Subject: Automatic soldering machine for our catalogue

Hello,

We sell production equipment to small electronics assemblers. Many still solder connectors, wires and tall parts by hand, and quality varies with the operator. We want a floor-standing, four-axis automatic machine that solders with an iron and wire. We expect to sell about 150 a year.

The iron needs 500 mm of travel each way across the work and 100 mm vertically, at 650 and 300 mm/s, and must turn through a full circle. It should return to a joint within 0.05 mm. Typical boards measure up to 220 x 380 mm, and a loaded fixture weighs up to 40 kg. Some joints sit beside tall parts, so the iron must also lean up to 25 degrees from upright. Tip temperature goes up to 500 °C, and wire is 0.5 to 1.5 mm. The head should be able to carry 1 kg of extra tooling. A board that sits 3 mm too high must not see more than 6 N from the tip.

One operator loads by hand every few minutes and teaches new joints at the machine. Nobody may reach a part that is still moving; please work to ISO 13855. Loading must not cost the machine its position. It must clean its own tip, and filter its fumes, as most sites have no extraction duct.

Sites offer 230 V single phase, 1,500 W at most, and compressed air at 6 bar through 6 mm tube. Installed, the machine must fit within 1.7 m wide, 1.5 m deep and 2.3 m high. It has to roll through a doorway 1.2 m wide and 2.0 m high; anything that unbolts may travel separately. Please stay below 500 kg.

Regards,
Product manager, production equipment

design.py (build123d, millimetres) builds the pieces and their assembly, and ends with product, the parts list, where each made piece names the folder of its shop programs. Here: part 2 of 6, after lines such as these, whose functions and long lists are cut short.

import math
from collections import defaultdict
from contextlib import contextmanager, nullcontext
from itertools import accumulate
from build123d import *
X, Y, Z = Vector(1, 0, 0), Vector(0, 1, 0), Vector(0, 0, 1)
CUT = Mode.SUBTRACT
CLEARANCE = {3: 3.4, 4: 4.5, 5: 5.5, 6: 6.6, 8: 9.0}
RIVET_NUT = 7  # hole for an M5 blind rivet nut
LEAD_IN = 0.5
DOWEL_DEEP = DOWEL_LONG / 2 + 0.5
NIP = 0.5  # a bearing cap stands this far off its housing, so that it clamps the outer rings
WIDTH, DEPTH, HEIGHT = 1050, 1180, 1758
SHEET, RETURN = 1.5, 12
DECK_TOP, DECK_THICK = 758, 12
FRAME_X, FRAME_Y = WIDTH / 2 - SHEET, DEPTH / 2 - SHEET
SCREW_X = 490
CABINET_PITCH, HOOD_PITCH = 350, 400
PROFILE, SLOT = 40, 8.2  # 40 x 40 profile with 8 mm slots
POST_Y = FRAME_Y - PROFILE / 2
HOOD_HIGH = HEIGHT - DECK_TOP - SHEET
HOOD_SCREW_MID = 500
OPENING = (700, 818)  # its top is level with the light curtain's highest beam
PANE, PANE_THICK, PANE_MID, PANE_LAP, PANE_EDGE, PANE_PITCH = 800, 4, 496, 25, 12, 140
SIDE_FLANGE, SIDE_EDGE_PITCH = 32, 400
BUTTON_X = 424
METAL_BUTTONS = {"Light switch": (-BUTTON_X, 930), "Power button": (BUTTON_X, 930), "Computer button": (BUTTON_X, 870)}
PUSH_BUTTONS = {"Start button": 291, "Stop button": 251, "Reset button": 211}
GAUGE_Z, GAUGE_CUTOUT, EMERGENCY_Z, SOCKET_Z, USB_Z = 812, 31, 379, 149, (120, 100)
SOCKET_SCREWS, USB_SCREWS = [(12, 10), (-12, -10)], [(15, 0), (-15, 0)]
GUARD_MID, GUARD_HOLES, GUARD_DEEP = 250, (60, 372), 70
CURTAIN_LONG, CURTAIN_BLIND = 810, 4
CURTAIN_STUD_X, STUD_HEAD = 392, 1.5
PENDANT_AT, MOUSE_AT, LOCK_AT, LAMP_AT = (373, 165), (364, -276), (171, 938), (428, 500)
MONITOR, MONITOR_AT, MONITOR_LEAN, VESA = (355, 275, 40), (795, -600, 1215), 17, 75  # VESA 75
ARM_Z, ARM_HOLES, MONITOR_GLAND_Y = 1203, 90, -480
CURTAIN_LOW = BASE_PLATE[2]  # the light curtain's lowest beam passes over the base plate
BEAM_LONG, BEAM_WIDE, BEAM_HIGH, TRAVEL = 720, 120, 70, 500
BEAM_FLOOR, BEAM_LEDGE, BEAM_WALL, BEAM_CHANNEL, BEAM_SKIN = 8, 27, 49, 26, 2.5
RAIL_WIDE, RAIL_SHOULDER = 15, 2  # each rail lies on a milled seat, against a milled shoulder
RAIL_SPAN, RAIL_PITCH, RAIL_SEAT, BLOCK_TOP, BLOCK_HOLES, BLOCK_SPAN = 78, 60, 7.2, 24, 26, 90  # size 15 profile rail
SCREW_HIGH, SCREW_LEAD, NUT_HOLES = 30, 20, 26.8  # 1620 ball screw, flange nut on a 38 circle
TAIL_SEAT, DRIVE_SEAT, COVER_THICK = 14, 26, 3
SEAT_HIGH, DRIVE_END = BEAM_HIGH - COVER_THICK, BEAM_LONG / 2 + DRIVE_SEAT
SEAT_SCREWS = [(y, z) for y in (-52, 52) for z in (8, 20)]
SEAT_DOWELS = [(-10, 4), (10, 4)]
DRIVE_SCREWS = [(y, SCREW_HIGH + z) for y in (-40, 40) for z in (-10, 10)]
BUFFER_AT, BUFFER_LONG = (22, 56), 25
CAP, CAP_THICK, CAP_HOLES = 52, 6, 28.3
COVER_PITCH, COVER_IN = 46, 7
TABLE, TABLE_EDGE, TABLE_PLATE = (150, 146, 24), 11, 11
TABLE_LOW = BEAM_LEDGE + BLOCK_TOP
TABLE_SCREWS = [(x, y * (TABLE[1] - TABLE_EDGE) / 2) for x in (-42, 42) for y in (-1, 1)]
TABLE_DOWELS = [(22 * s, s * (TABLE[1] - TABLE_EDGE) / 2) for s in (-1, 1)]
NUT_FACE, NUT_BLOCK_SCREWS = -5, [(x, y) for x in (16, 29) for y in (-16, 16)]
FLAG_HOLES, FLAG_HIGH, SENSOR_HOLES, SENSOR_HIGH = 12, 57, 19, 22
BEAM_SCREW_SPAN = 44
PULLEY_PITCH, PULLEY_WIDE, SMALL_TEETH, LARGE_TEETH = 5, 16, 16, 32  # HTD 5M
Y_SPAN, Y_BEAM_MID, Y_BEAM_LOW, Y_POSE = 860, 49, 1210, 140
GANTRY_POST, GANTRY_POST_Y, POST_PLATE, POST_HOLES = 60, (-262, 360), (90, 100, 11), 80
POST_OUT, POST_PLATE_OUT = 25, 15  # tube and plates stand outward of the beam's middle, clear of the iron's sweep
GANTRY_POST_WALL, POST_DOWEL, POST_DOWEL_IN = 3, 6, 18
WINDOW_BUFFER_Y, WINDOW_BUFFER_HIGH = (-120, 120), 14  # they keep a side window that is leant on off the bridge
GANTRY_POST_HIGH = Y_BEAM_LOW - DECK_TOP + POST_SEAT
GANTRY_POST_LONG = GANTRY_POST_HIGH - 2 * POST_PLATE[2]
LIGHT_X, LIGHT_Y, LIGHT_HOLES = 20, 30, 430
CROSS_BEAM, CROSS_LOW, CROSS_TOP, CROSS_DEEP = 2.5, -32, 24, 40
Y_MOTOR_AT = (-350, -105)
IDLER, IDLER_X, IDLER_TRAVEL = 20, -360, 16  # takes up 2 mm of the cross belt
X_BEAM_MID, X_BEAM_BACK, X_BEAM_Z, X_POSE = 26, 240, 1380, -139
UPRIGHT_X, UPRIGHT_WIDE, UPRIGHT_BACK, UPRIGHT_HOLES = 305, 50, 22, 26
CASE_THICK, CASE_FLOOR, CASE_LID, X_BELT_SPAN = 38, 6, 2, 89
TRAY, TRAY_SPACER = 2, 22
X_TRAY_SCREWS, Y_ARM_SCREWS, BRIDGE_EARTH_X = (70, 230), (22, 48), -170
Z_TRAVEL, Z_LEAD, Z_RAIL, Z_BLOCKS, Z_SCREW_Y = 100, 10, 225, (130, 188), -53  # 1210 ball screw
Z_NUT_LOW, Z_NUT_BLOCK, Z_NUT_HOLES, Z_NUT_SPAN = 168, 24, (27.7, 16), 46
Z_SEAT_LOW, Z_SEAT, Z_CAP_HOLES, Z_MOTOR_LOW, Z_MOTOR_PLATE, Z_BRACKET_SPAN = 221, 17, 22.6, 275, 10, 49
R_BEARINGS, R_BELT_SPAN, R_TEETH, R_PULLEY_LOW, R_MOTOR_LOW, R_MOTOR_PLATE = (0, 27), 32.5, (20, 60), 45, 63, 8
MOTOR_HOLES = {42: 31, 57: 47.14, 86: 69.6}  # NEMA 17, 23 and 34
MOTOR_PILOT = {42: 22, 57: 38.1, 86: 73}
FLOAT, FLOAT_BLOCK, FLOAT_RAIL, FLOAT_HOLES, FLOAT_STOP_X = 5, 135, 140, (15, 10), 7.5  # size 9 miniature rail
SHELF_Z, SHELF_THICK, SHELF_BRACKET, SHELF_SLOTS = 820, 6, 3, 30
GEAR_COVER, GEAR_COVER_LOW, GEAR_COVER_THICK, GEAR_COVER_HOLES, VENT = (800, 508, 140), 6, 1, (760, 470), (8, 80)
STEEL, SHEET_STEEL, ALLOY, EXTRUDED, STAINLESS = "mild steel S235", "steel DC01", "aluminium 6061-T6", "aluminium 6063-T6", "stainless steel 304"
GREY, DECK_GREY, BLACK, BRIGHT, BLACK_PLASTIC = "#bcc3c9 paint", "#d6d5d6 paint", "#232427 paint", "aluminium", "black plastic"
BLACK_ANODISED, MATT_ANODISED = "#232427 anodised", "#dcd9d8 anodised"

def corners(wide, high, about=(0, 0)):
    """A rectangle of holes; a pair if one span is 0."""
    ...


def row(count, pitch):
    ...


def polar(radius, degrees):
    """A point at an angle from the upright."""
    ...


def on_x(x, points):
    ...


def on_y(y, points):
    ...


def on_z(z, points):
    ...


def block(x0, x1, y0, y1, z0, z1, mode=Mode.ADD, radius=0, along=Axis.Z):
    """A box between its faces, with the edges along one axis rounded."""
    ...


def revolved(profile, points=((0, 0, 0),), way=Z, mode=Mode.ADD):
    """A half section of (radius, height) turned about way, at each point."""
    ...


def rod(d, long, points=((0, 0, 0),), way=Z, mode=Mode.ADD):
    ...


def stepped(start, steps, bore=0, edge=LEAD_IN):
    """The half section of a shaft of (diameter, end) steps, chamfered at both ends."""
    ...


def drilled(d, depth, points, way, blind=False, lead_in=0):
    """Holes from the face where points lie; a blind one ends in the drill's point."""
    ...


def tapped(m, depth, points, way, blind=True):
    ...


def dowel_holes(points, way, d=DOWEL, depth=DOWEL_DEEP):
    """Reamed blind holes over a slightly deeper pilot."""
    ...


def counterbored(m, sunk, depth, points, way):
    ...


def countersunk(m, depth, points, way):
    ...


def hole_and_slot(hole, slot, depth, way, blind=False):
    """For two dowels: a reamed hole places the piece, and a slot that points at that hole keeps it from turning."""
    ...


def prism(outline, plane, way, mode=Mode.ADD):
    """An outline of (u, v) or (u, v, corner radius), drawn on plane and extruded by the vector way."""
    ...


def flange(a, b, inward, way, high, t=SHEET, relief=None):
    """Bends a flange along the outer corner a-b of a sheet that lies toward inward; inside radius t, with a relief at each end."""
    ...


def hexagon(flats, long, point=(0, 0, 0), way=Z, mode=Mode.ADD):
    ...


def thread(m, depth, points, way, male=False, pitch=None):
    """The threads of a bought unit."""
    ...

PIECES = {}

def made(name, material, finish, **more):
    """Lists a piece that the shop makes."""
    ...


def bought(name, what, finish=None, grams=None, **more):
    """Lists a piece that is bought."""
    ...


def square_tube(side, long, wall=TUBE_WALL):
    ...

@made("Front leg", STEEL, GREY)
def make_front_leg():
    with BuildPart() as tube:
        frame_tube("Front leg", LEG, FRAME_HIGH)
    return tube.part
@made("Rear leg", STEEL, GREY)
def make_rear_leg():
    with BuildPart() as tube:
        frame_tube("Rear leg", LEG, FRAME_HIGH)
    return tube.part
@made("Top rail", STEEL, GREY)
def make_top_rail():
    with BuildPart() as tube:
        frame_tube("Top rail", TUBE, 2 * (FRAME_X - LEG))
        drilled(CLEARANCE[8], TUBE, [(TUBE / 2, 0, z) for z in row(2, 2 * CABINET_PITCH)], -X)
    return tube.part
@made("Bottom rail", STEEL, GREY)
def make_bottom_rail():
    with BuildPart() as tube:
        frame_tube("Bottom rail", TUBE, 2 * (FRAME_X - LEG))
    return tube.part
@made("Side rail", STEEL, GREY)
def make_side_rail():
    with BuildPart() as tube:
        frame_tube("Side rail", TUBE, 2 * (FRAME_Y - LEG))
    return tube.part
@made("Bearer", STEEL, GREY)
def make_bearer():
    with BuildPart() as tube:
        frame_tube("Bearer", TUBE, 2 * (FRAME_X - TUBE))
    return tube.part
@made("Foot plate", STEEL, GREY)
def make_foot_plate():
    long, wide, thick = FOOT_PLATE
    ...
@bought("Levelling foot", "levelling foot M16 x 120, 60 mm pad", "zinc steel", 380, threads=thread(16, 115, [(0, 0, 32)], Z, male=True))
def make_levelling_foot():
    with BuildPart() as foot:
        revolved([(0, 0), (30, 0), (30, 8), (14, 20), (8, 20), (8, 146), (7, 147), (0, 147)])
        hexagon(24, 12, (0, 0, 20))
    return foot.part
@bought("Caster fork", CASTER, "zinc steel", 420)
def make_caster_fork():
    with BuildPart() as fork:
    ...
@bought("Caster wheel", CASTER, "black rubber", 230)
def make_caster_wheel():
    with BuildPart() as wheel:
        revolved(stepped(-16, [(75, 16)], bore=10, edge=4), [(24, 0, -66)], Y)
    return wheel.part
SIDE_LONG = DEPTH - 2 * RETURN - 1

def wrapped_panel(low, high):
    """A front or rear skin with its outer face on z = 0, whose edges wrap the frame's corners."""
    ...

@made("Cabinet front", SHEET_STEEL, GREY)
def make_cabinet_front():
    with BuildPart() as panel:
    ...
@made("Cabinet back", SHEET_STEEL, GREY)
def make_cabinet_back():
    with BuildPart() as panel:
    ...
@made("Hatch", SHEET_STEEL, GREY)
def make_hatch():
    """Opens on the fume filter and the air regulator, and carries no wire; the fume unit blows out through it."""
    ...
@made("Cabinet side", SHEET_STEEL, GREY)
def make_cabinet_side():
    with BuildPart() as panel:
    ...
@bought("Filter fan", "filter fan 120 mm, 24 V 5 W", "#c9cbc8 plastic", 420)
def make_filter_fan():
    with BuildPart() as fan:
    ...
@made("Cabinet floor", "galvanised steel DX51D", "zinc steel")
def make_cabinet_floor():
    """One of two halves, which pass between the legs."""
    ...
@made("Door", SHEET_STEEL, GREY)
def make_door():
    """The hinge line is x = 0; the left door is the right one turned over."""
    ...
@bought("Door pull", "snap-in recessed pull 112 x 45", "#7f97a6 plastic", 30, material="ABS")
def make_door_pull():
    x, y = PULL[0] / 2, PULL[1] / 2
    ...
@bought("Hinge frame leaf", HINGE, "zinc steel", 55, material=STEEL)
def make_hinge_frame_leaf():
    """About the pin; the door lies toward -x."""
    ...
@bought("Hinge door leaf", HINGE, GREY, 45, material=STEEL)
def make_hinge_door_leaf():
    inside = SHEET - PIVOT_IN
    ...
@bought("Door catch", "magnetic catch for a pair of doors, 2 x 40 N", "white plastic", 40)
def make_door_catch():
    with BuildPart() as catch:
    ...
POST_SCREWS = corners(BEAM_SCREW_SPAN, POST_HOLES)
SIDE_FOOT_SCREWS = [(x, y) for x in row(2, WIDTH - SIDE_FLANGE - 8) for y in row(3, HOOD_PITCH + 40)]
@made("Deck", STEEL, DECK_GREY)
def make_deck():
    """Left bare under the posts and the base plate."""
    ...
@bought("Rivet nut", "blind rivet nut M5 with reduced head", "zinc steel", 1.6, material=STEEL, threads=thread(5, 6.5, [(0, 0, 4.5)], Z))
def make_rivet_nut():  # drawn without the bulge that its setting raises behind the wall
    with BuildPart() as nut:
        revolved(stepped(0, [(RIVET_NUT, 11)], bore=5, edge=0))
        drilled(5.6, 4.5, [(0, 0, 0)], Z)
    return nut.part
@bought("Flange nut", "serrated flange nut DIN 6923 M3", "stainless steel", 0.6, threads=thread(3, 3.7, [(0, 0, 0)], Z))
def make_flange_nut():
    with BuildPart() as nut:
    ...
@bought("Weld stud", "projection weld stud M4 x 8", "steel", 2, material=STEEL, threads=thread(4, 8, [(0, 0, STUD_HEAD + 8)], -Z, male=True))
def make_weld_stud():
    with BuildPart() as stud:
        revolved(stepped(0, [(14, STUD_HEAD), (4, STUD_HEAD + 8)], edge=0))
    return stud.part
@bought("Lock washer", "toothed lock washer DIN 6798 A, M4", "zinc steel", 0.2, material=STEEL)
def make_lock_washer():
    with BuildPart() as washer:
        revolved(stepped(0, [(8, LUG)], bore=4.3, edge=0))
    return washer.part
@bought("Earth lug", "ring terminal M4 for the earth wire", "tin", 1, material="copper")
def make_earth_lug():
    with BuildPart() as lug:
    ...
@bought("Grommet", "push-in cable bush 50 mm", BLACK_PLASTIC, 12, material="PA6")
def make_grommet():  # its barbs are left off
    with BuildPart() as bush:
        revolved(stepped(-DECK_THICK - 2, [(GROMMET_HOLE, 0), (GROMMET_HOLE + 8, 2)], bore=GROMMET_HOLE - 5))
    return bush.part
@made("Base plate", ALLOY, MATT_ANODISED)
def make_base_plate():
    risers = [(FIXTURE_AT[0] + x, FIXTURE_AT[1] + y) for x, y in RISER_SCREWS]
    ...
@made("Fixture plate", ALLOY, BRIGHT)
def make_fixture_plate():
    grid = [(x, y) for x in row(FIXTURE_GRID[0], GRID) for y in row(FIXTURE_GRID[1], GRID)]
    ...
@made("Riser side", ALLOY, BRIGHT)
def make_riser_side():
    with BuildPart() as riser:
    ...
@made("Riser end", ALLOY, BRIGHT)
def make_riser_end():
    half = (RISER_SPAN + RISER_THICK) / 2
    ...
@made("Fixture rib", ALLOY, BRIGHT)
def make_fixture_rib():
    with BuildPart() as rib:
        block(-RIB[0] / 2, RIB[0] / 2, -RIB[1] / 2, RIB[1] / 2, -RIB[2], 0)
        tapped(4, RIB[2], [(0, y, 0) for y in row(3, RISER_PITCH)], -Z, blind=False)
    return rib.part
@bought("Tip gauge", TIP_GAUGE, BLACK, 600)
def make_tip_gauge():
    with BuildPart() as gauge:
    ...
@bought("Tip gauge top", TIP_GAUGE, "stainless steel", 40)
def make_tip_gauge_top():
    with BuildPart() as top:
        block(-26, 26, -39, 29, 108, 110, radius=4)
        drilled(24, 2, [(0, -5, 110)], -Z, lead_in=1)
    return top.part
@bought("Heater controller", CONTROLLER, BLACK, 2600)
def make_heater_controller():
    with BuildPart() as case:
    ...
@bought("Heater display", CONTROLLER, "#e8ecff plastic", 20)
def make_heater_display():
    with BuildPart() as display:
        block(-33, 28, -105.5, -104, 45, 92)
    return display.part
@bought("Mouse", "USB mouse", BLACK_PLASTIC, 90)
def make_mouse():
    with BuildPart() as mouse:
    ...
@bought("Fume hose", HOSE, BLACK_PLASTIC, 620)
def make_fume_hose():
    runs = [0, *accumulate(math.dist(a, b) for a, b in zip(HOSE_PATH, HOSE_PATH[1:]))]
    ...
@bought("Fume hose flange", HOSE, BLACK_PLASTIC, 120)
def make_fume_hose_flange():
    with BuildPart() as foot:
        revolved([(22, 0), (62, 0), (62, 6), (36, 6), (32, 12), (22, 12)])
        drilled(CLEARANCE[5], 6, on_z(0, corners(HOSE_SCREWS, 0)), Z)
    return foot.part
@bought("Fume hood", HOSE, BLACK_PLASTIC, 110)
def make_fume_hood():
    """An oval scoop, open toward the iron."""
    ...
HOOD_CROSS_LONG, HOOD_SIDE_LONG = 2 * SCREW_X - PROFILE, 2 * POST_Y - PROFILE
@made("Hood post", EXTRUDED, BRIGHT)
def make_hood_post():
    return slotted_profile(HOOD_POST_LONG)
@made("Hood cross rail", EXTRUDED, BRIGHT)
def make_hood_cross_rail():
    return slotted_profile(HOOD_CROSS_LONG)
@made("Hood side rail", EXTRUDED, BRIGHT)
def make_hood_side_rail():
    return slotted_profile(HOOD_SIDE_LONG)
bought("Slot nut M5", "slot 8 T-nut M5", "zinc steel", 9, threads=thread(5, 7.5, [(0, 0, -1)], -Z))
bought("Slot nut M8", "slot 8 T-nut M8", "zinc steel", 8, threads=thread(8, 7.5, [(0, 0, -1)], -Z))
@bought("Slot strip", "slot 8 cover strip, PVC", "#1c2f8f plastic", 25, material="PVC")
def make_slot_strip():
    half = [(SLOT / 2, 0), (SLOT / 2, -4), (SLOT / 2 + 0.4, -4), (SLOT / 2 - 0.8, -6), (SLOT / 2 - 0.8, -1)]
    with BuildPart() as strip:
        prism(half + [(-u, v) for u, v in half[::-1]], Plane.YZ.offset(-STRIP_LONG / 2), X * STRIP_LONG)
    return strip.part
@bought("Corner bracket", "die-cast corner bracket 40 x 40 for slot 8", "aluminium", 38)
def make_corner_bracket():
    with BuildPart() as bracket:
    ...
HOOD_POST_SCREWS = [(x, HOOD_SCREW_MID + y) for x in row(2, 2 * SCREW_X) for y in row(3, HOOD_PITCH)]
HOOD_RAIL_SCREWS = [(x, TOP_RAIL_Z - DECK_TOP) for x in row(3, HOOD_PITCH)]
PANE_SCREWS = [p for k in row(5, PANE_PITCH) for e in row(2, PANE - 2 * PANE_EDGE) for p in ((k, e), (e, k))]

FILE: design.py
GUARD_SCREWS = corners(*GUARD_HOLES, (BUTTON_X, GUARD_MID))
PORT_SCREWS = [(BUTTON_X + x, SOCKET_Z + y) for x, y in SOCKET_SCREWS] + [(BUTTON_X + x, z) for x, _ in USB_SCREWS for z in USB_Z]
CURTAIN_STUDS = [(x, CURTAIN_LOW + y) for x in row(2, 2 * CURTAIN_STUD_X) for y in (12, CURTAIN_LONG - 12)]
ROOF_SCREWS = [(x, y) for x in row(3, HOOD_PITCH) for y in row(2, 2 * POST_Y)] + [(x, y) for x in row(2, 2 * SCREW_X) for y in row(3, HOOD_PITCH)]


def hood_end():
    """What the hood's front and back share: wrapped edges, and a flange over the top rail."""
    half = WIDTH / 2 - 2.5 * SHEET
    wrapped_panel(0, HOOD_HIGH)
    flange((-half, HOOD_HIGH, 0), (half, HOOD_HIGH, 0), -Y, -Z, PROFILE)
    drilled(CLEARANCE[5], SHEET, on_z(0, HOOD_POST_SCREWS + HOOD_RAIL_SCREWS), -Z)
    drilled(CLEARANCE[6], SHEET, [(x, HOOD_HIGH, POST_Y - DEPTH / 2) for x in row(3, HOOD_PITCH)], -Y)


def window_opening():
    half = PANE / 2 - PANE_LAP
    block(-half, half, PANE_MID - half, PANE_MID + half, -SHEET, 0, CUT, radius=10)
    drilled(CLEARANCE[3], SHEET, [(x, PANE_MID + y, 0) for x, y in PANE_SCREWS], -Z)


@made("Hood front", SHEET_STEEL, GREY)
def make_hood_front():
    half, high = OPENING[0] / 2, OPENING[1]
    with BuildPart() as panel:
        hood_end()
        block(-half, half, 0, high, -SHEET, 0, CUT)
        for s in (-1, 1):
            flange((s * half, 0, 0), (s * half, high - SHEET, 0), X * s, -Z, RETURN, relief=SHEET)
        flange((RETURN - half, high, 0), (half - RETURN, high, 0), Y, -Z, RETURN, relief=SHEET)
        drilled(19.2, SHEET, on_z(0, METAL_BUTTONS.values()), -Z)
        drilled(22.3, SHEET, [(BUTTON_X, z, 0) for z in (EMERGENCY_Z, *PUSH_BUTTONS.values())], -Z)
        drilled(20.3, SHEET, [(BUTTON_X, SOCKET_Z, 0)], -Z)
        side = GAUGE_CUTOUT / 2
        block(BUTTON_X - side, BUTTON_X + side, GAUGE_Z - side, GAUGE_Z + side, -SHEET, 0, CUT, radius=1)
        for z in USB_Z:
            block(BUTTON_X - 8, BUTTON_X + 8, z - 4, z + 4, -SHEET, 0, CUT, radius=1)
        drilled(CLEARANCE[3], SHEET, on_z(0, GUARD_SCREWS + PORT_SCREWS), -Z)
    return panel.part


@made("Hood back", SHEET_STEEL, GREY)
def make_hood_back():
    half = HOOD_CROSS_LONG / 2 - 5
    with BuildPart() as panel:
        hood_end()
        flange((-half, 0, 0), (half, 0, 0), Y, -Z, 20, relief=SHEET)
        window_opening()
        drilled(19.2, SHEET, [(*LOCK_AT, 0)], -Z)
    return panel.part


ARM_SCREWS = [(-POST_Y, ARM_Z - DECK_TOP + y) for y in row(2, ARM_HOLES)]

SIDE_EDGE_SCREWS = corners(2 * POST_Y, SIDE_EDGE_PITCH, (0, HOOD_SCREW_MID))


def hood_side(arm):
    top, foot = POST_Y - PROFILE / 2 - 4, POST_Y - PROFILE - 30
    with BuildPart() as panel:
        block(-SIDE_LONG / 2, SIDE_LONG / 2, 0, HOOD_HIGH, -SHEET, 0)
        flange((-top, HOOD_HIGH, 0), (top, HOOD_HIGH, 0), -Y, -Z, WIDTH / 2 - SCREW_X + PROFILE / 2, relief=PROFILE)
        flange((-foot, 0, 0), (foot, 0, 0), Y, -Z, SIDE_FLANGE, relief=SHEET)
        drilled(CLEARANCE[6], SHEET, [(x, HOOD_HIGH, SCREW_X - WIDTH / 2) for x in row(3, HOOD_PITCH)], -Y)
        drilled(CLEARANCE[6], SHEET, [(y, 0, x - WIDTH / 2) for x, y in SIDE_FOOT_SCREWS if x > 0], Y)
        drilled(CLEARANCE[5], SHEET, on_z(0, SIDE_EDGE_SCREWS), -Z)
        window_opening()
        if arm:
            drilled(CLEARANCE[8], SHEET, on_z(0, ARM_SCREWS), -Z)
            drilled(20.4, SHEET, [(MONITOR_GLAND_Y, ARM_Z - DECK_TOP, 0)], -Z)
    return panel.part


@made("Hood left", SHEET_STEEL, GREY)
def make_hood_left():
    return hood_side(arm=False)


@made("Hood right", SHEET_STEEL, GREY)
def make_hood_right():
    return hood_side(arm=True)


@made("Roof", SHEET_STEEL, GREY)
def make_roof():
    with BuildPart() as roof:
        block(-WIDTH / 2, WIDTH / 2, -DEPTH / 2, DEPTH / 2, -SHEET, 0, radius=3)
        drilled(CLEARANCE[5], SHEET, on_z(0, ROOF_SCREWS), -Z)
        drilled(22.3, SHEET, [(*LAMP_AT, 0)], -Z)
    return roof.part


@made("Window", "acrylic", "#35101a plastic")
def make_window():
    with BuildPart() as pane:
        block(-PANE / 2, PANE / 2, -PANE / 2, PANE / 2, -PANE_THICK, 0, radius=12)
        drilled(4, PANE_THICK, on_z(0, PANE_SCREWS), -Z)
    return pane.part


@made("Button guard", "galvanised steel DX51D", "zinc steel")
def make_button_guard():
    x, y = GUARD_HOLES[0] / 2 + 7, GUARD_HOLES[1] / 2 + 7
    with BuildPart() as guard:
        block(-x, x, -y, y, -SHEET, 0, radius=4)
        drilled(CLEARANCE[3], SHEET, on_z(0, corners(*GUARD_HOLES)), -Z)
    return guard.part


ARM_GAP = FRAME_X - SCREW_X - PROFILE / 2


@made("Arm spacer", ALLOY, BRIGHT)
def make_arm_spacer():
    with BuildPart() as spacer:
        revolved(stepped(0, [(20, ARM_GAP)], bore=CLEARANCE[8]))
    return spacer.part


@made("Side spacer", ALLOY, BRIGHT)
def make_side_spacer():
    """Stands between a side panel's upright edge and the post."""
    with BuildPart() as spacer:
        revolved(stepped(0, [(16, ARM_GAP)], bore=CLEARANCE[5]))
    return spacer.part


# ---------------------------------------------------------------- operator's controls

def panel_barrel(d, long):
    """The threaded body of a part that goes through a panel whose face is z = 0."""
    revolved(stepped(-long, [(d - 2, -14), (d, 0)], edge=0))


PANEL_PITCH = {14: 1, 19: 1, 20: 1.5, 22: 1}  # M20 x 1.5 is a cable gland's thread, to EN 60423


def panel_thread(d):
    return thread(d, 14, [(0, 0, 0)], -Z, male=True, pitch=PANEL_PITCH[d])


def make_panel_nut(d):
    with BuildPart() as nut:
        hexagon(d + 4, 4)
        drilled(d, 4, [(0, 0, 0)], Z)
    return nut.part


for size, fine in PANEL_PITCH.items():
    bought(f"Panel nut M{size}", f"panel lock nut M{size} x {fine}", "nickel brass", size / 4, threads=thread(size, 4, [(0, 0, 0)], Z, pitch=fine))


def make_metal_button():
    with BuildPart() as button:
        panel_barrel(19, 34)
        revolved([(0, 0), (11, 0), (11, 0.8), (9, 2.2), (7.5, 2.2), (7.5, 1.2), (7, 1.2), (7, 2.2), (0, 2.6)])
    return button.part


def make_push_button():
    with BuildPart() as button:
        panel_barrel(22, 48)
        revolved([(0, 0), (14.5, 0), (14.5, 8), (13, 10), (11.5, 10), (11.5, 2), (0, 2)])
    return button.part


def make_button_cap():
    with BuildPart() as cap:
        revolved([(0, 2), (11.3, 2), (11.3, 10), (10, 11), (0, 11.5)])
    return cap.part


for label, finish in zip(METAL_BUTTONS, ("stainless steel", "#5a68e0 plastic", "stainless steel")):
    bought(label, f"19 mm metal push button switch 24 V 3 A ({label.lower()})", finish, 25, threads=panel_thread(19))
for label, colour in zip(PUSH_BUTTONS, ("#0f4a2e", "#7c1420", "#b7a535")):
    bought(label, f"22 mm push button switch 24 V 3 A ({label.lower()})", "chrome", 30, threads=panel_thread(22))
    bought(label + " cap", PIECES[label]["bought"], colour + " plastic", 3)


@bought("Emergency stop", "22 mm emergency stop switch, twist release, 2 NC, 24 V 3 A", "#8c1218 plastic", 60, threads=panel_thread(22))
def make_emergency_stop():
    with BuildPart() as button:
        panel_barrel(22, 52)
        revolved([(0, 0), (15, 0), (15, 12), (11, 12), (11, 20), (24, 20), (25, 22), (25, 28), (21, 33), (12, 35), (0, 35.5)])
    return button.part


@bought("Emergency stop guard", "guard collar for a 22 mm emergency stop", "#f2d61c plastic", 35)
def make_emergency_stop_guard():
    with BuildPart() as guard:
        revolved([(11.2, 0), (38, 0), (41, 36), (36, 36), (33, 2), (11.2, 2)])
        for s in (-1, 1):
            block(s * 36, s * 45, -30, 30, 0, 40, CUT)
            block(s * 20, s * 45, -17, 17, 14, 40, CUT)
    return guard.part


PRESSURE = "digital pressure switch 24 V, 0 to 1 MPa, with snap-in panel adapter"


@bought("Pressure switch", PRESSURE, "#d9dad6 plastic", 55, material="PBT-GF30")
def make_pressure_switch():
    side = GAUGE_CUTOUT / 2 - 0.1
    with BuildPart() as case:
        block(-17.5, 17.5, -17.5, 17.5, 0, 9, radius=2)
        block(-side, side, -side, side, -26, 0, radius=1.5)
        for s in (-1, 1):
            prism([(s * side, -SHEET), (s * (side + 0.5), -SHEET), (s * side, -8)], Plane.XZ.offset(5), Y * 10)
            block(s * (side - 2.5), s * (side - 1), -16, 16, -20, 0, CUT)
        block(-13, 13, -5, 13, 8, 9, CUT)
        block(-15, 15, -7, 15, 6, 8, CUT)
        rod(5, 1, [(x, -11, 9) for x in row(3, 9)])
    return case.part


@bought("Pressure display", PRESSURE, "#6b1420 plastic", 2, material="acrylic")
def make_pressure_display():
    with BuildPart() as display:
        block(-13, 13, -5, 13, 8, 9)
        block(-15, 15, -7, 15, 6, 8)
    return display.part


@bought("Pendant socket", "20 mm flange socket, 12 pins", "nickel brass", 25, threads=thread(3, 5, on_z(0, SOCKET_SCREWS), -Z))
def make_pendant_socket():
    with BuildPart() as socket:
        block(-16, 16, -14, 14, -5, 0, radius=4)
        revolved(stepped(-18, [(20, 8)], edge=0))
        drilled(15, 12, [(0, 0, 8)], -Z)
        drilled(3, 5, on_z(0, SOCKET_SCREWS), -Z)
    return socket.part


@bought("Pendant plug", "20 mm keyed plug, 12 pins", BLACK_PLASTIC, 25)
def make_pendant_plug():
    with BuildPart() as plug:
        revolved(stepped(-4, [(15, 8), (22, 22), (16, 38), (9, 48)]))
    return plug.part


@bought("USB socket", "panel USB-A socket", BLACK_PLASTIC, 15, threads=thread(3, 8, on_z(0, USB_SCREWS), -Z))
def make_usb_socket():
    with BuildPart() as socket:
        block(-19, 19, -6, 6, -8, 0, radius=3)
        block(-10, 10, -6, 6, -30, -8, radius=2)
        block(-6, 6, -2.25, 2.25, -9, 0, CUT)
        drilled(3, 8, on_z(0, USB_SCREWS), -Z)
    return socket.part


@bought("USB plug", "USB-A plug of the mouse", BLACK_PLASTIC, 6)
def make_usb_plug():
    with BuildPart() as plug:
        block(-6, 6, -2.25, 2.25, -9, 3)
        block(-8, 8, -4, 4, 3, 28, radius=2)
    return plug.part


PENDANT_MAGNETS = corners(0, 100)


@bought("Pendant magnet", "MAGNET 20x3")
def make_pendant_magnet():
    with BuildPart() as magnet:
        rod(20, 3)
    return magnet.part


@bought("Pendant", "jog pendant 24 V", "#15161a plastic", 190)
def make_pendant():
    with BuildPart() as pendant:
        block(-29, 29, -76, 76, 0, 22, radius=7)
        fillet(pendant.edges().group_by(Axis.Z)[-1], 2)
        rod(10, 1.2, [(x, y, 22) for x in row(3, 14) for y in (58, 43, 28, 14, 0, -22)])
        rod(15, 1.5, [(0, -42, 22)])
        rod(9, 10, [(0, -76, 11)], -Y)
        drilled(20.1, 3, on_z(0, PENDANT_MAGNETS), Z)
    return pendant.part


CURTAIN = "safety light curtain bar 24 V, 810 mm, type 4, 14 mm resolution, 12 ms"


@bought("Light curtain", CURTAIN, "#b9a33a paint", 750)
def make_light_curtain():
    """Its lens looks toward -x; two feet hold it off the panel, which is z = 0."""
    stud, half = CURTAIN_STUD_X - OPENING[0] / 2, CURTAIN_LONG / 2
    with BuildPart() as bar:
        block(2, 32, -half, half, -36, -12, radius=2, along=Axis.Y)
        for s in (-1, 1):
            block(26, 32, s * (half - 24), s * half, -13, -STUD_HEAD)
            block(26, stud + 8, s * (half - 24), s * half, -STUD_HEAD - 2, -STUD_HEAD)
            drilled(CLEARANCE[4], 2, [(stud, s * (half - 12), -STUD_HEAD)], -Z)
        block(2, 2.5, CURTAIN_BLIND - half, half - CURTAIN_BLIND, -20, -14, CUT)
    return bar.part


@bought("Rear lock", "quarter-turn lock 19 mm", "chrome", 40, threads=panel_thread(19))
def make_rear_lock():
    with BuildPart() as lock:
        panel_barrel(19, 20)
        revolved(stepped(0, [(24, 4)], edge=0))
        block(-1, 1, -5, 5, 0, 4, CUT)
    return lock.part


@bought("Rear lock cam", "lock nut with cam, 19 mm", "blackened steel", 20, threads=thread(19, 8, [(0, 0, 0)], -Z, pitch=1))
def make_rear_lock_cam():  # the back is screwed on, and the cam stands open
    with BuildPart() as cam:
        rod(24, 8, way=-Z)
        block(-8, 8, -26, 0, -8, -5, radius=3)
        drilled(19, 8, [(0, 0, 0)], -Z)
    return cam.part


LAMP, LAMP_LOW, LAMP_TIER = "three-tier signal lamp 24 V 5 W with buzzer", 170, 42


@bought("Lamp pole", LAMP, "#d9dad6 plastic", 220, threads=panel_thread(22))
def make_lamp_pole():
    with BuildPart() as pole:
        panel_barrel(22, 16)
        revolved([(0, 0), (30, 0), (30, 5), (14, 12), (10, 12), (10, LAMP_LOW - 50), (25, LAMP_LOW - 42), (25, LAMP_LOW), (0, LAMP_LOW)])
    return pole.part


def make_lamp_tier():
    with BuildPart() as tier:
        revolved(stepped(0, [(50, LAMP_TIER)], edge=1.5))
    return tier.part


LAMP_TIERS = {"Green lamp": "#1e9a48", "Amber lamp": "#ee7d1a", "Red lamp": "#b3162c"}
for label, colour in LAMP_TIERS.items():
    bought(label, LAMP, colour + " plastic", 45)

SCREEN = "15 inch LCD monitor 24 V 15 W, VESA 75"


@bought("Monitor", SCREEN, "#121316 plastic", 2700, threads=thread(4, 8, on_z(-MONITOR[2], corners(VESA, VESA)), Z))
def make_monitor():
    x, y, deep = MONITOR[0] / 2, MONITOR[1] / 2, MONITOR[2]
    with BuildPart() as case:
        block(-x, x, -y, y, -22, 0, radius=10)
        block(20 - x, x - 20, 20 - y, y - 20, -deep, -22, radius=14)
        block(-152, 152, -114, 114, -3, 0, CUT)
        rod(7, 3, [(105 + k, -y, -8) for k in row(5, 14)], -Y)
        rod(14, 7, [(8, -y, -10)], -Y)
        drilled(4, 8, on_z(-deep, corners(VESA, VESA)), Z)
    return case.part


@bought("Monitor screen", SCREEN, "#cfcaf5 plastic", 500)
def make_monitor_screen():
    with BuildPart() as screen:
        block(-152, 152, -114, 114, -3, -2)
    return screen.part


@bought("Monitor clip", SCREEN, "stainless steel", 3)
def make_monitor_clip():
    with BuildPart() as clip:
        prism([(-16, 0), (0, 0), (0, -20), (1, -20), (1, 1), (-16, 1)], Plane.XZ.offset(6), Y * 12)
    return clip.part


MONITOR_FRAME = Plane(origin=MONITOR_AT, x_dir=X, z_dir=(0, -polar(1, MONITOR_LEAN)[1], polar(1, MONITOR_LEAN)[0]))
ARM_AT = Vector(WIDTH / 2, -POST_Y, ARM_Z)


@bought("Monitor arm", "monitor wall arm, VESA 75", BLACK, 900)
def make_monitor_arm():
    head = Plane(origin=MONITOR_FRAME.from_local_coords((0, 0, -MONITOR[2])) - ARM_AT, x_dir=X, z_dir=-MONITOR_FRAME.z_dir)
    with BuildPart() as arm:
        block(0, 8, -18, 66, -60, 60, radius=8, along=Axis.X)
        block(8, head.origin.X, 36, 60, -15, 15)
        rod(36, 50, [(26, 48, -25), (head.origin.X, 48, -25)])
        with BuildSketch(head) as plate:
            RectangleRounded(VESA + 15, VESA + 15, 6)
        extrude(plate.sketch, 3)
        rod(30, 36, [head.origin], head.z_dir)
        drilled(CLEARANCE[4], 3, [head.from_local_coords(p) for p in corners(VESA, VESA)], head.z_dir)
        drilled(CLEARANCE[8], 8, [(0, 0, z) for z in row(2, ARM_HOLES)], X)
    return arm.part


# ---------------------------------------------------------------- motors, guides, screws, bearings and belts

MOTOR_PLUG, SOCKET_PROUD, SOCKET_DEEP, PLUG_BODY = (19, 7), 4, 6, 9
PLUG_NOSE = [(i * MOTOR_PLUG[0] / 2 - u, j * MOTOR_PLUG[1] / 2 - v) for i, j, u, v in ((-1, -1, 0, 0), (1, -1, 0, 0), (1, 1, 0, 2), (1, 1, 2, 0), (-1, 1, 0, 0))]  # one corner is cut as the key


def motor_socket(axis):
    """The mouth of the socket on a motor's rear housing."""
    _, size, long, _, _, rear, *_ = MOTORS[axis]
    side = MOTOR_SIDES[axis]
    return Plane(origin=side * (size / 2 + SOCKET_PROUD) - Z * (long + rear / 2), x_dir=Z.cross(side), z_dir=side)


def motor_case(size, long, shaft, rear, screw, socket):
    """A stepper with its face on z = 0 and its shaft along +z; rear is the housing of encoder and brake."""
    half, holes = size / 2, on_z(0, corners(MOTOR_HOLES[size], MOTOR_HOLES[size]))
    with BuildPart() as case:
        block(-half, half, -half, half, -long, 0)
        chamfer(case.edges().filter_by(Axis.Z), size / 14)
        rod(MOTOR_PILOT[size] - 0.1, 1.6)
        revolved(stepped(long, [(size - 5, long + rear)], edge=1), way=-Z)
        with BuildSketch(socket) as shell:
            Rectangle(MOTOR_PLUG[0] + 4, MOTOR_PLUG[1] + 4)
        extrude(shell.sketch, -size / 3)
        prism(PLUG_NOSE, socket, socket.z_dir * -SOCKET_DEEP, CUT)
        revolved(stepped(8 - long, [(0.55 * size, -8), (shaft, 2)], edge=0), mode=CUT)
        if screw:
            drilled(screw, 8, holes, -Z)
        else:
            drilled(5, 5, holes, -Z)
            for x, y, _ in holes:
                block(math.copysign(19, x), math.copysign(half, x), math.copysign(19, y), math.copysign(half, y), -long, -5, CUT)
    return case.part


@bought("Motor plug", "keyed latching plug, 12 poles, 5 A, for motor, encoder and brake", BLACK_PLASTIC, 4, material="PA6")
def make_motor_plug():
    with BuildPart() as plug:
        prism(PLUG_NOSE, Plane.XY, -Z * SOCKET_DEEP)
        block(-11, 11, -5, 5, 0, PLUG_BODY, radius=1)
    return plug.part


SLIM_NOSE, SLIM_LONG = 6, 18


@bought("Slim plug", "keyed push-pull plug 8 mm, 5 poles, 5 A", "nickel brass", 5)
def make_slim_plug():
    """It passes the bore of the R shaft."""
    with BuildPart() as plug:
        revolved(stepped(-SOCKET_DEEP, [(SLIM_NOSE, 0), (8, SLIM_LONG - 4), (6, SLIM_LONG)]))
    return plug.part


def motor_rotor(size, long, shaft, reach):
    with BuildPart() as rotor:
        revolved(stepped(8.05 - long, [(0.55 * size - 0.5, -8.05), (shaft, reach)]))
        block(shaft / 2 - 0.5, shaft, -shaft, shaft, 3, reach, CUT)
    return rotor.part


MOTORS = {  # name, frame, stack, shaft, its length, rear housing, flange screw, grams of case and rotor
    "Y": ("closed-loop stepper motor NEMA 34, 3.5 N m, 48 V 4 A, with 1000-line encoder", 86, 65, 14, 32, 22, 6, 1550, 500),
    "X": ("closed-loop stepper motor NEMA 23, 2 N m, 48 V 4 A, with 1000-line encoder", 57, 76, 8, 25, 20, 4, 950, 280),
    "Z": ("closed-loop stepper motor NEMA 23, 0.9 N m, 48 V 3 A, with encoder and 24 V power-off brake", 57, 48, 8, 21, 38, None, 820, 170),
    "R": ("closed-loop stepper motor NEMA 17, 0.45 N m, 1.7 A, with 1000-line encoder", 42, 40, 5, 24, 18, 3, 310, 70),
}
MOTORS["Feed"] = MOTORS["R"]
MOTOR_SIDES = {"Y": X, "X": -X, "Z": Y, "R": -X, "Feed": X}  # where the socket looks: to a side that leaves its lead room to bend
for axis, (what, size, _, _, _, _, screw, case_grams, rotor_grams) in MOTORS.items():
    flange_holes = on_z(0, corners(MOTOR_HOLES[size], MOTOR_HOLES[size]))
    bought(f"{axis} motor", what, "#1d1e21 paint", case_grams, threads=thread(screw, 8, flange_holes, -Z) if screw else [])
    bought(f"{axis} rotor", what, "steel", rotor_grams)


def make_motor(axis):
    _, size, long, shaft, _, rear, screw, _, _ = MOTORS[axis]
    return motor_case(size, long, shaft, rear, screw, motor_socket(axis))


def make_rotor(axis):
    return motor_rotor(*MOTORS[axis][1:5])


def rail_section(wide, high, play=0):
    side, waist, low, top = wide / 2 + play, wide / 2 - high / 8 + play, 0.5 * high + play, 0.75 * high - play
    half = [(side, 0), (side, low - high / 8), (waist, low), (waist, top), (side, top + high / 8), (side, high + play)]
    return half + [(-u, v) for u, v in half[::-1]]


def guide_rail(long, holes, wide=RAIL_WIDE, high=12.5, m=4, seat=RAIL_SEAT):
    with BuildPart() as rail:
        prism(rail_section(wide, high), Plane.YZ.offset(-long / 2), X * long)
        drilled(CLEARANCE[m], high, [(x, 0, 0) for x in holes], Z)
        drilled(1.5 * m + 1.4, high - seat, [(x, 0, high) for x in holes], -Z)
    return rail.part


def guide_block(long, wide, low, top, holes, m, depth, rail):
    with BuildPart() as carriage:
        block(6 - long / 2, long / 2 - 6, -wide / 2, wide / 2, low, top)
        block(-long / 2, long / 2, 0.5 - wide / 2, wide / 2 - 0.5, low, top - 0.5, radius=1, along=Axis.X)
        prism(rail_section(*rail, play=0.02), Plane.YZ.offset(-long / 2), X * long, CUT)
        drilled(m, depth, on_z(top, corners(*holes)), -Z)
    return carriage.part


GUIDE, SMALL_GUIDE = "linear guide size 15, profile rail with sealed blocks", "miniature linear guide size 9, rail with block"
RAIL_HOLES, Z_RAIL_HOLES, FLOAT_RAIL_HOLES = row(12, RAIL_PITCH), row(4, RAIL_PITCH), row(3, 20)


@bought("Rail", GUIDE, "steel", 870)
def make_rail():
    return guide_rail(BEAM_LONG - 20, RAIL_HOLES)


@bought("Z rail", GUIDE, "steel", 275)
def make_z_rail():
    return guide_rail(Z_RAIL, Z_RAIL_HOLES)


@bought("Guide block", GUIDE, "steel", 150, threads=thread(4, 6, on_z(BLOCK_TOP, corners(BLOCK_HOLES, BLOCK_HOLES)), -Z))
def make_guide_block():
    return guide_block(56.8, 34, 4.5, BLOCK_TOP, (BLOCK_HOLES, BLOCK_HOLES), 4, 6, (15, 12.5))


@bought("Float rail", SMALL_GUIDE, "stainless steel", 21)
def make_float_rail():
    return guide_rail(55, FLOAT_RAIL_HOLES, 9, 6.5, 3, 3)


@bought("Float block", SMALL_GUIDE, "stainless steel", 16, threads=thread(3, 3.5, on_z(10, corners(*FLOAT_HOLES[::-1])), -Z))
def make_float_block():
    return guide_block(29, 20, 2, 10, FLOAT_HOLES[::-1], 3, 3.5, (9, 6.5))

BALL_SCREW, Z_BALL_SCREW = "ball screw 1620, 16 mm x 20 mm lead, with flange nut and machined ends", "ball screw 1210, 12 mm x 10 mm lead, with flange nut and machined end"
SCREW_END, DRIVE_BEARING, TAIL_BEARING = BEAM_LONG / 2, BEAM_LONG / 2 + 3, -BEAM_LONG / 2 - 9


@bought("Ball screw", BALL_SCREW, "steel", 1100, threads=thread(12, 8, [(DRIVE_BEARING + 16, 0, 0)], X, male=True, pitch=1))
def make_ball_screw():
    steps = [(10, TAIL_BEARING + 8), (14, 4 - SCREW_END), (16, DRIVE_BEARING), (12, DRIVE_BEARING + 24), (10, DRIVE_END + 36.5)]
    with BuildPart() as shaft:
        revolved(stepped(TAIL_BEARING - 2, steps), way=X)
        block(DRIVE_END + 3, DRIVE_END + 37, 4.5, 6, -5, 5, CUT)
    return shaft.part


def ball_nut(screw, body, long, flange_d, flats, thick, holes, m):
    """The flange bears on z = 0, and the body reaches into its block along +z."""
    with BuildPart() as nut:
        revolved(stepped(-thick, [(flange_d, 0), (body - 0.04, long)], bore=screw + 0.04))
        for s in (-1, 1):
            block(-flange_d, flange_d, s * flats / 2, s * flange_d, -thick, 0, CUT)
        drilled(CLEARANCE[m], thick, on_z(0, corners(*holes)), -Z)
    return nut.part


@bought("Ball nut", BALL_SCREW, "steel", 200)
def make_ball_nut():
    return ball_nut(16, 28, 45, 48, 40, 10, (NUT_HOLES, NUT_HOLES), 5)


@bought("Z ball screw", Z_BALL_SCREW, "steel", 140, threads=thread(8, 6, [(0, 0, Z_SEAT)], Z, male=True, pitch=1))
def make_z_ball_screw():
    with BuildPart() as shaft:
        revolved(stepped(-155, [(12, 3), (8, Z_SEAT + 6), (6, Z_SEAT + 20)]))
        block(2.5, 4, -3, 3, Z_SEAT + 9, Z_SEAT + 20, CUT)
    return shaft.part


@bought("Z ball nut", Z_BALL_SCREW, "steel", 110)
def make_z_ball_nut():
    return ball_nut(12, 24, 30, 40, 30, 8, Z_NUT_HOLES, 4)


BEARINGS = {  # name, bore, inner ring, outside, width, grams
    "Drive bearing": ("angular contact ball bearing pair 7001 DB, 12 x 28 x 16", 12, 17.1, 28, 16, 44),
    "Z bearing": ("angular contact ball bearing pair 708 DB, 8 x 22 x 14", 8, 12.5, 22, 14, 26),
    "Tail bearing": ("BEARING 6000", 10, 15.1, 26, 8, 19),
    "R bearing": ("angular contact ball bearing 7002, 15 x 32 x 9, matched back to back for light preload", 15, 20.4, 32, 9, 30),
    "Pinch bearing": ("BEARING 624", 4, 6.9, 13, 5, 3),
}
for label, (what, *_, grams) in BEARINGS.items():
    bought(label + " inner", what, "steel", 0.3 * grams)
    bought(label + " outer", what, "steel", 0.7 * grams)


def make_inner_ring(bearing):
    _, bore, inner, _, wide, _ = BEARINGS[bearing]
    with BuildPart() as ring:
        revolved(stepped(0, [(inner, wide)], bore=bore, edge=0))
    return ring.part


def make_outer_ring(bearing):
    """With its balls and recessed seals."""
    _, _, inner, outer, wide, _ = BEARINGS[bearing]
    a, b, c = inner / 2 + 0.02, 0.42 * outer, outer / 2
    with BuildPart() as ring:
        revolved([(a, 0.3), (b, 0.3), (b, 0), (c - 0.3, 0), (c, 0.3), (c, wide - 0.3), (c - 0.3, wide), (b, wide), (b, wide - 0.3), (a, wide - 0.3)])
    return ring.part


BEARING_NUTS = {"Lock nut M8": (8, 16, 12, 5.3), "Lock nut M12": (12, 22, 17, 5.4), "R lock nut": (15, 25, 21, 6.5)}  # thread, outside, face, height
for label, (m, outside, _, high) in BEARING_NUTS.items():
    bought(label, f"self-locking bearing nut M{m} x 1 with spring friction ring", "blackened steel", round(0.0055 * (outside ** 2 - m ** 2) * high), threads=thread(m, high, [(0, 0, 0)], Z, pitch=1))


def make_bearing_nut(name):
    """Its face bears on the inner ring alone."""
    m, outside, face, high = BEARING_NUTS[name]
    with BuildPart() as nut:
        revolved([(m / 2, 0), (face / 2, 0), (outside / 2, 1), (outside / 2, high), (m / 2, high)])
        with PolarLocations(outside / 2, 4):
            Box(3, 3, 2 * high, mode=CUT)
    return nut.part


PULLEYS = {  # pitch, teeth, bore, width, set screw, grams
    "Screw pulley": (PULLEY_PITCH, SMALL_TEETH, 10, PULLEY_WIDE, 4, 18),
    "Y motor pulley": (PULLEY_PITCH, LARGE_TEETH, 14, PULLEY_WIDE, 4, 75),
    "X motor pulley": (PULLEY_PITCH, LARGE_TEETH, 8, PULLEY_WIDE, 4, 80),
    "R motor pulley": (2, R_TEETH[0], 5, 9, 3, 3),
    "R pulley": (2, R_TEETH[1], 15, 10, 4, 26),
}


def tip_radius(pulley):
    pitch, teeth = PULLEYS[pulley][:2]
    return pitch * teeth / math.pi / 2 - (0.57 if pitch == 5 else 0.25)


for label, (pitch, teeth, bore, wide, m, grams) in PULLEYS.items():
    bought(label, f"timing pulley {'HTD 5M' if pitch == 5 else 'GT2'}, {teeth} teeth, bore {bore}", "aluminium", grams, threads=thread(m, tip_radius(label) - bore / 2, [(bore / 2, 0, wide / 2)], X))


def make_pulley(pulley):
    pitch, teeth, bore, wide, m, _ = PULLEYS[pulley]
    tip, rim = tip_radius(pulley), pitch / 2.5
    with BuildPart() as wheel:
        with BuildSketch():
            Circle(tip)
            with PolarLocations(tip - 0.1 * pitch, teeth, start_angle=180 / teeth):
                Circle(0.29 * pitch, mode=CUT)
        extrude(amount=wide)
        rod(2 * (tip + rim), rim, [(0, 0, 0), (0, 0, wide - rim)])
        drilled(bore, wide, [(0, 0, 0)], Z)
        drilled(m, tip, [(0, 0, wide / 2)], X)
    return wheel.part


Y_BELT_RUN = Vector(Y_MOTOR_AT[0] + Y_SPAN / 2, 0, Y_MOTOR_AT[1])
BELTS = {  # name, first and second pulley, centres, width, back, grams
    "Y belt": ("timing belt HTD 385-5M-10", "Screw pulley", "Y motor pulley", Y_BELT_RUN.length, 10, 1.7, 14),
    "Cross belt": ("timing belt HTD 1800-5M-10", "Screw pulley", "Screw pulley", Y_SPAN, 10, 1.7, 66),
    "X belt": ("timing belt HTD 300-5M-10", "Screw pulley", "X motor pulley", X_BELT_SPAN, 10, 1.7, 11),
    "R belt": ("timing belt 150-GT2-6", "R pulley", "R motor pulley", R_BELT_SPAN, 6, 0.7, 2),
}
for label, (what, *_, grams) in BELTS.items():
    bought(label, what, "black rubber", grams, material="rubber CR")


def make_belt(belt):
    """Its first wheel is at the origin, and the second lies along x."""
    _, first, second, span, wide, back, _ = BELTS[belt]
    lean = math.degrees(math.asin((tip_radius(first) - tip_radius(second)) / span))
    with BuildPart() as band:
        for grown, mode in ((back, Mode.ADD), (0, CUT)):
            a, b = tip_radius(first) + grown, tip_radius(second) + grown
            (ax, ay), (bx, by) = polar(a, lean), polar(b, lean)
            with BuildSketch():
                with BuildLine():
                    ThreePointArc((ax, ay), (-a, 0), (ax, -ay))
                    Line((ax, -ay), (span + bx, -by))
                    ThreePointArc((span + bx, -by), (span + b, 0), (span + bx, by))
                    Line((span + bx, by), (ax, ay))
                make_face()
            extrude(amount=wide / 2, both=True, mode=mode)
    return band.part


@bought("Coupling", "beam coupling 20 x 25, bores 6 and 8", "aluminium", 16, threads=thread(4, 7, [(3, 0, 5)], X) + thread(4, 6, [(4, 0, 20.5)], X))
def make_coupling():
    with BuildPart() as coupling:
        revolved(stepped(0, [(20, 25)], bore=6))
        drilled(8, 13, [(0, 0, 25)], -Z)
        drilled(4, 10, [(0, 0, 5), (0, 0, 20.5)], X)
    return coupling.part


def make_buffer(long):
    with BuildPart() as buffer:
        revolved(stepped(-7, [(4, 0), (14, long)]))
    return buffer.part


bought("Buffer", "rubber buffer 14 x 25 with M4 stud", "black rubber", 8, threads=thread(4, 7, [(0, 0, 0)], -Z, male=True))
bought("Z buffer", "rubber buffer 14 x 5 with M4 stud", "black rubber", 4, threads=thread(4, 7, [(0, 0, 0)], -Z, male=True))
FORK_HIGH = 13.75


@bought("Home sensor", "slotted optical sensor 24 V, side fork", BLACK_PLASTIC, 4)
def make_home_sensor():
    """Its fork points along +y, with the slot parallel to the mounting face."""
    with BuildPart() as sensor:
        block(-13, 13, -4, 4, 0, 3)
        block(-4, 4, -4, 20, 0, 21)
        block(-4, 4, 10, 20, FORK_HIGH - 2.5, FORK_HIGH + 2.5, CUT)
        drilled(CLEARANCE[3], 3, [(x, 0, 0) for x in row(2, SENSOR_HOLES)], Z)
    return sensor.part


@bought("Z home sensor", "slotted optical sensor 24 V, upright fork", BLACK_PLASTIC, 4)
def make_z_home_sensor():
    with BuildPart() as sensor:
        block(-13, 13, -4, 4, 0, 3)
        block(-4, 4, -7, 7, 0, 15)
        block(-4, 4, -2.5, 2.5, 5, 15, CUT)
        drilled(CLEARANCE[3], 3, [(x, 0, 0) for x in row(2, SENSOR_HOLES)], Z)
    return sensor.part


def make_spacer(m, long):
    with BuildPart() as spacer:
        hexagon(m + 3, long)
        for z, way in ((0, Z), (long, -Z)):
            drilled(m, 10, [(0, 0, z)], way)
    return spacer.part


def make_tray_spacer():
    with BuildPart() as spacer:
        hexagon(8, TRAY_SPACER)
        rod(4, 10, way=-Z)
        drilled(4, 10, [(0, 0, TRAY_SPACER)], -Z)
    return spacer.part


bought("Tray spacer", "hex spacer M4 x 22, male and female", "nickel brass", 9, threads=thread(4, 10, [(0, 0, 0)], -Z, male=True) + thread(4, 10, [(0, 0, TRAY_SPACER)], -Z))
for label, m, long in (("Guard spacer", 3, GUARD_DEEP), ("Lid spacer", 4, CROSS_DEEP), ("Cover spacer", 4, GEAR_COVER[2])):
    bought(label, f"hex spacer M{m} x {long}", "nickel brass", 48 if long > 100 else 15, threads=thread(m, 10, [(0, 0, 0)], Z) + thread(m, 10, [(0, 0, long)], -Z))


# ---------------------------------------------------------------- linear module

def beam():
    """Its back, ends, rail seats and shoulders are milled."""
    half, ledge, wall, shoulder = BEAM_WIDE / 2, BEAM_LEDGE, BEAM_WIDE / 2 - BEAM_SKIN, (RAIL_SPAN + RAIL_WIDE) / 2
    seat = [(wall, ledge + RAIL_SHOULDER, 1), (shoulder, ledge + RAIL_SHOULDER), (shoulder, ledge), (BEAM_CHANNEL, ledge)]
    side = [(half, 0), (half, BEAM_WALL, 1), (wall, BEAM_WALL, 1), *seat, (BEAM_CHANNEL, BEAM_FLOOR, 2)]
    prism(side + [(-u, *rest) for u, *rest in side[::-1]], Plane.YZ.offset(-BEAM_LONG / 2), X * BEAM_LONG)
    for s in (-1, 1):
        block(-BEAM_LONG / 2, BEAM_LONG / 2, s * 30, s * 46, BEAM_FLOOR, ledge - 9, CUT, radius=2, along=Axis.X)
        tapped(5, 14, on_x(s * BEAM_LONG / 2, SEAT_SCREWS), X * -s)
        dowel_holes(on_x(s * BEAM_LONG / 2, SEAT_DOWELS), X * -s)
    tapped(4, 9, [(x, y, ledge) for x in RAIL_HOLES for y in row(2, RAIL_SPAN)], -Z, blind=False)
    tapped(3, 6, [(TRAVEL / 2 + x, -half, SENSOR_HIGH) for x in row(2, SENSOR_HOLES)], Y)


Y_BEAM_DOWELS = [(post - Y_BEAM_MID, y) for post in GANTRY_POST_Y for y in row(2, 2 * POST_DOWEL_IN)]
WINDOW_BUFFERS = [(y - Y_BEAM_MID, WINDOW_BUFFER_HIGH) for y in WINDOW_BUFFER_Y]


@made("Y beam", EXTRUDED, BLACK_ANODISED)
def make_y_beam():
    with BuildPart() as base:
        beam()
        tapped(6, BEAM_FLOOR, [(post - Y_BEAM_MID + x, y, 0) for post in GANTRY_POST_Y for y, x in POST_SCREWS], Z, blind=False)
        tapped(4, BEAM_FLOOR, on_z(0, corners(LIGHT_HOLES, 2 * LIGHT_X, (LIGHT_Y - Y_BEAM_MID, 0))), Z, blind=False)
        drilled(POST_DOWEL, BEAM_FLOOR, on_z(0, Y_BEAM_DOWELS), Z)
        for s in (-1, 1):
            tapped(4, 8, on_y(s * BEAM_WIDE / 2, WINDOW_BUFFERS), Y * -s)
    return base.part


@made("X beam", EXTRUDED, BLACK_ANODISED)
def make_x_beam():
    with BuildPart() as base:
        beam()
        tapped(6, BEAM_FLOOR, [(*p, 0) for x in row(2, 2 * UPRIGHT_X) for p in corners(UPRIGHT_HOLES, BEAM_SCREW_SPAN, (X_BEAM_MID - x, 0))], Z, blind=False)
        tapped(4, BEAM_FLOOR, [(X_BEAM_MID - x, 0, 0) for x in (*X_TRAY_SCREWS, BRIDGE_EARTH_X)], Z, blind=False)
    return base.part


def beam_cover(past, last_screws):
    half, start, end = BEAM_WIDE / 2, -BEAM_LONG / 2 - TAIL_SEAT, DRIVE_END + past
    side = [(half, 0, 1.5), (half, -6, 0.4), (half - 1, -6, 0.4), (half - 4, -COVER_THICK)]
    with BuildPart() as cover:
        prism(side + [(-u, *rest) for u, *rest in side[::-1]], Plane.YZ.offset(start), X * (end - start))
        drilled(CLEARANCE[4], COVER_THICK, [(x, y, 0) for x in (start + COVER_IN, last_screws) for y in row(3, COVER_PITCH)], -Z)
    return cover.part


Y_COVER_SCREW, X_COVER_SCREW = BEAM_LONG / 2 + COVER_IN, DRIVE_END + CASE_THICK + CASE_LID - COVER_IN


@made("Y cover", EXTRUDED, BLACK_ANODISED)
def make_y_cover():
    return beam_cover(0, Y_COVER_SCREW)


@made("X cover", EXTRUDED, BLACK_ANODISED)
def make_x_cover():
    return beam_cover(CASE_THICK + CASE_LID, X_COVER_SCREW)


SEAT_TOP = [(BEAM_WIDE / 2, SEAT_HIGH - 4.5), (BEAM_WIDE / 2 - 4.5, SEAT_HIGH), (4.5 - BEAM_WIDE / 2, SEAT_HIGH), (-BEAM_WIDE / 2, SEAT_HIGH - 4.5)]


def end_seat(thick, sunk):
    """Bears on the beam's end at z = 0; x lies across the beam, and y rises from its back."""
    prism([(-BEAM_WIDE / 2, 0), (BEAM_WIDE / 2, 0), *SEAT_TOP], Plane.XY, Z * thick)
    counterbored(5, sunk, thick, on_z(thick, SEAT_SCREWS), -Z)
    hole_and_slot(*on_z(0, SEAT_DOWELS), DOWEL_DEEP, Z, blind=True)
    tapped(4, 8, [(*BUFFER_AT, 0)], Z)
    tapped(4, 8, [(x, SEAT_HIGH, COVER_IN) for x in row(3, COVER_PITCH)], -Y)


@made("Tail seat", ALLOY, BLACK_ANODISED)
def make_tail_seat():
    with BuildPart() as seat:
        end_seat(TAIL_SEAT, 5.5)
        drilled(26, 10.5, [(0, SCREW_HIGH, 0)], Z, lead_in=LEAD_IN)
        drilled(16, TAIL_SEAT, [(0, SCREW_HIGH, 0)], Z)
    return seat.part


def bearing_pocket(top, centre, bore, depth, through):
    """A bearing seat under a sunk cap, bored from the face z = top; the rings stand proud of the recess by the nip."""
    floor = top - CAP_THICK - NIP
    drilled(CAP, top + 1 - floor, [(*centre, top + 1)], -Z)
    drilled(bore, depth - NIP, [(*centre, floor)], -Z, lead_in=LEAD_IN)
    drilled(through, 50, [(*centre, top)], -Z)
    tapped(4, 10.5, on_z(floor, corners(CAP_HOLES, CAP_HOLES, centre)), -Z)


CAP_SUNK = 1


@made("Drive seat", ALLOY, BLACK_ANODISED)
def make_drive_seat():
    with BuildPart() as seat:
        end_seat(DRIVE_SEAT, 7)
        bearing_pocket(DRIVE_SEAT - CAP_SUNK, (0, SCREW_HIGH), 28, 16, 24)
        tapped(5, 13, on_z(DRIVE_SEAT, DRIVE_SCREWS), -Z)
    return seat.part


@made("Bearing cap", ALLOY, BLACK_ANODISED)
def make_bearing_cap():
    with BuildPart() as cap:
        revolved(stepped(0, [(CAP - 0.3, CAP_THICK)], bore=24))
        countersunk(4, CAP_THICK, on_z(CAP_THICK, corners(CAP_HOLES, CAP_HOLES)), -Z)
    return cap.part


BLOCK_PLACES = corners(BLOCK_SPAN, RAIL_SPAN)
BLOCK_SCREWS = [p for place in BLOCK_PLACES for p in corners(BLOCK_HOLES, BLOCK_HOLES, place)]


@made("Table", ALLOY, BLACK_ANODISED)
def make_table():
    x, y, high = TABLE[0] / 2, TABLE[1] / 2, TABLE[2]
    with BuildPart() as table:
        block(-x, x, -y, y, 0, high)
        block(-x, x, TABLE_EDGE - y, y - TABLE_EDGE, TABLE_PLATE, high, CUT)
        counterbored(4, 4.5, TABLE_PLATE, on_z(TABLE_PLATE, BLOCK_SCREWS), -Z)
        counterbored(5, 5.5, TABLE_PLATE, on_z(TABLE_PLATE, NUT_BLOCK_SCREWS), -Z)
        tapped(5, 12, on_z(high, TABLE_SCREWS), -Z)
        dowel_holes(on_z(high, TABLE_DOWELS), -Z)
        tapped(3, 6, [(k, -y, FLAG_HIGH - TABLE_LOW) for k in row(2, FLAG_HOLES)], Y)
    return table.part


@made("Nut block", ALLOY, BRIGHT)
def make_nut_block():
    top = TABLE_LOW - SCREW_HIGH
    with BuildPart() as holder:
        block(NUT_FACE, NUT_FACE + 40, -21, 21, -20, top)
        drilled(28, 40, [(NUT_FACE, 0, 0)], X, lead_in=LEAD_IN)
        tapped(5, 11, on_x(NUT_FACE, corners(NUT_HOLES, NUT_HOLES)), X)
        tapped(5, 11.5, on_z(top, NUT_BLOCK_SCREWS), -Z)
    return holder.part


@made("Flag", STAINLESS, "stainless steel")
def make_flag():
    with BuildPart() as flag:
        block(-11, 11, -22, 5, 0, SHEET, radius=2)
        drilled(CLEARANCE[3], SHEET, [(x, 0, 0) for x in row(2, FLAG_HOLES)], Z)
    return flag.part


# ---------------------------------------------------------------- posts, Y drive and bridge

@made("Gantry post", STEEL, BLACK)
def make_gantry_post():
    with BuildPart() as tube:
        square_tube(GANTRY_POST, GANTRY_POST_LONG, GANTRY_POST_WALL)
    return tube.part


SHELF_SCREW_Z = SHELF_Z + SHELF_THICK + 52
SHELF_NUTS = [(x, -GANTRY_POST / 2, SHELF_SCREW_Z - Y_BEAM_LOW + GANTRY_POST_HIGH / 2) for x in row(2, SHELF_SLOTS)]


@made("Cleaner post", STEEL, BLACK)
def make_cleaner_post():
    with BuildPart() as tube:
        square_tube(GANTRY_POST, GANTRY_POST_LONG, GANTRY_POST_WALL)
        drilled(RIVET_NUT, GANTRY_POST_WALL, SHELF_NUTS, Y)
    return tube.part


@made("Post plate", STEEL, BLACK)
def make_post_plate():
    """About the middle of the beam, with +x outward; its face z = 0 is milled and its dowel hole reamed after welding."""
    x, y, thick = POST_PLATE[0] / 2, POST_PLATE[1] / 2, POST_PLATE[2]
    with BuildPart() as plate:
        block(POST_PLATE_OUT - x, POST_PLATE_OUT + x, -y, y, 0, thick, radius=4)
        drilled(14, thick, [(POST_PLATE_OUT, 0, 0)], Z)
        drilled(CLEARANCE[6], thick, on_z(0, POST_SCREWS), Z)
        dowel_holes([(-POST_DOWEL_IN, 0, 0)], Z, POST_DOWEL)
    return plate.part


CROSS_HALF, MOTOR_TAB = (Y_SPAN + BEAM_WIDE) / 2, 56
CROSS_OUTLINE = [(-CROSS_HALF, CROSS_TOP), (-CROSS_HALF, CROSS_LOW - 10, 10), (Y_MOTOR_AT[0] - MOTOR_TAB, -170, 12), (Y_MOTOR_AT[0] + MOTOR_TAB, -170, 12), (Y_MOTOR_AT[0] + MOTOR_TAB, CROSS_LOW, 2), (CROSS_HALF, CROSS_LOW), (CROSS_HALF, CROSS_TOP)]
IDLER_AT = (IDLER_X, -tip_radius("Screw pulley") - BELTS["Cross belt"][5] - IDLER / 2)
CROSS_SCREWS = [(x + u, w - SCREW_HIGH) for x in row(2, Y_SPAN) for u, w in DRIVE_SCREWS]
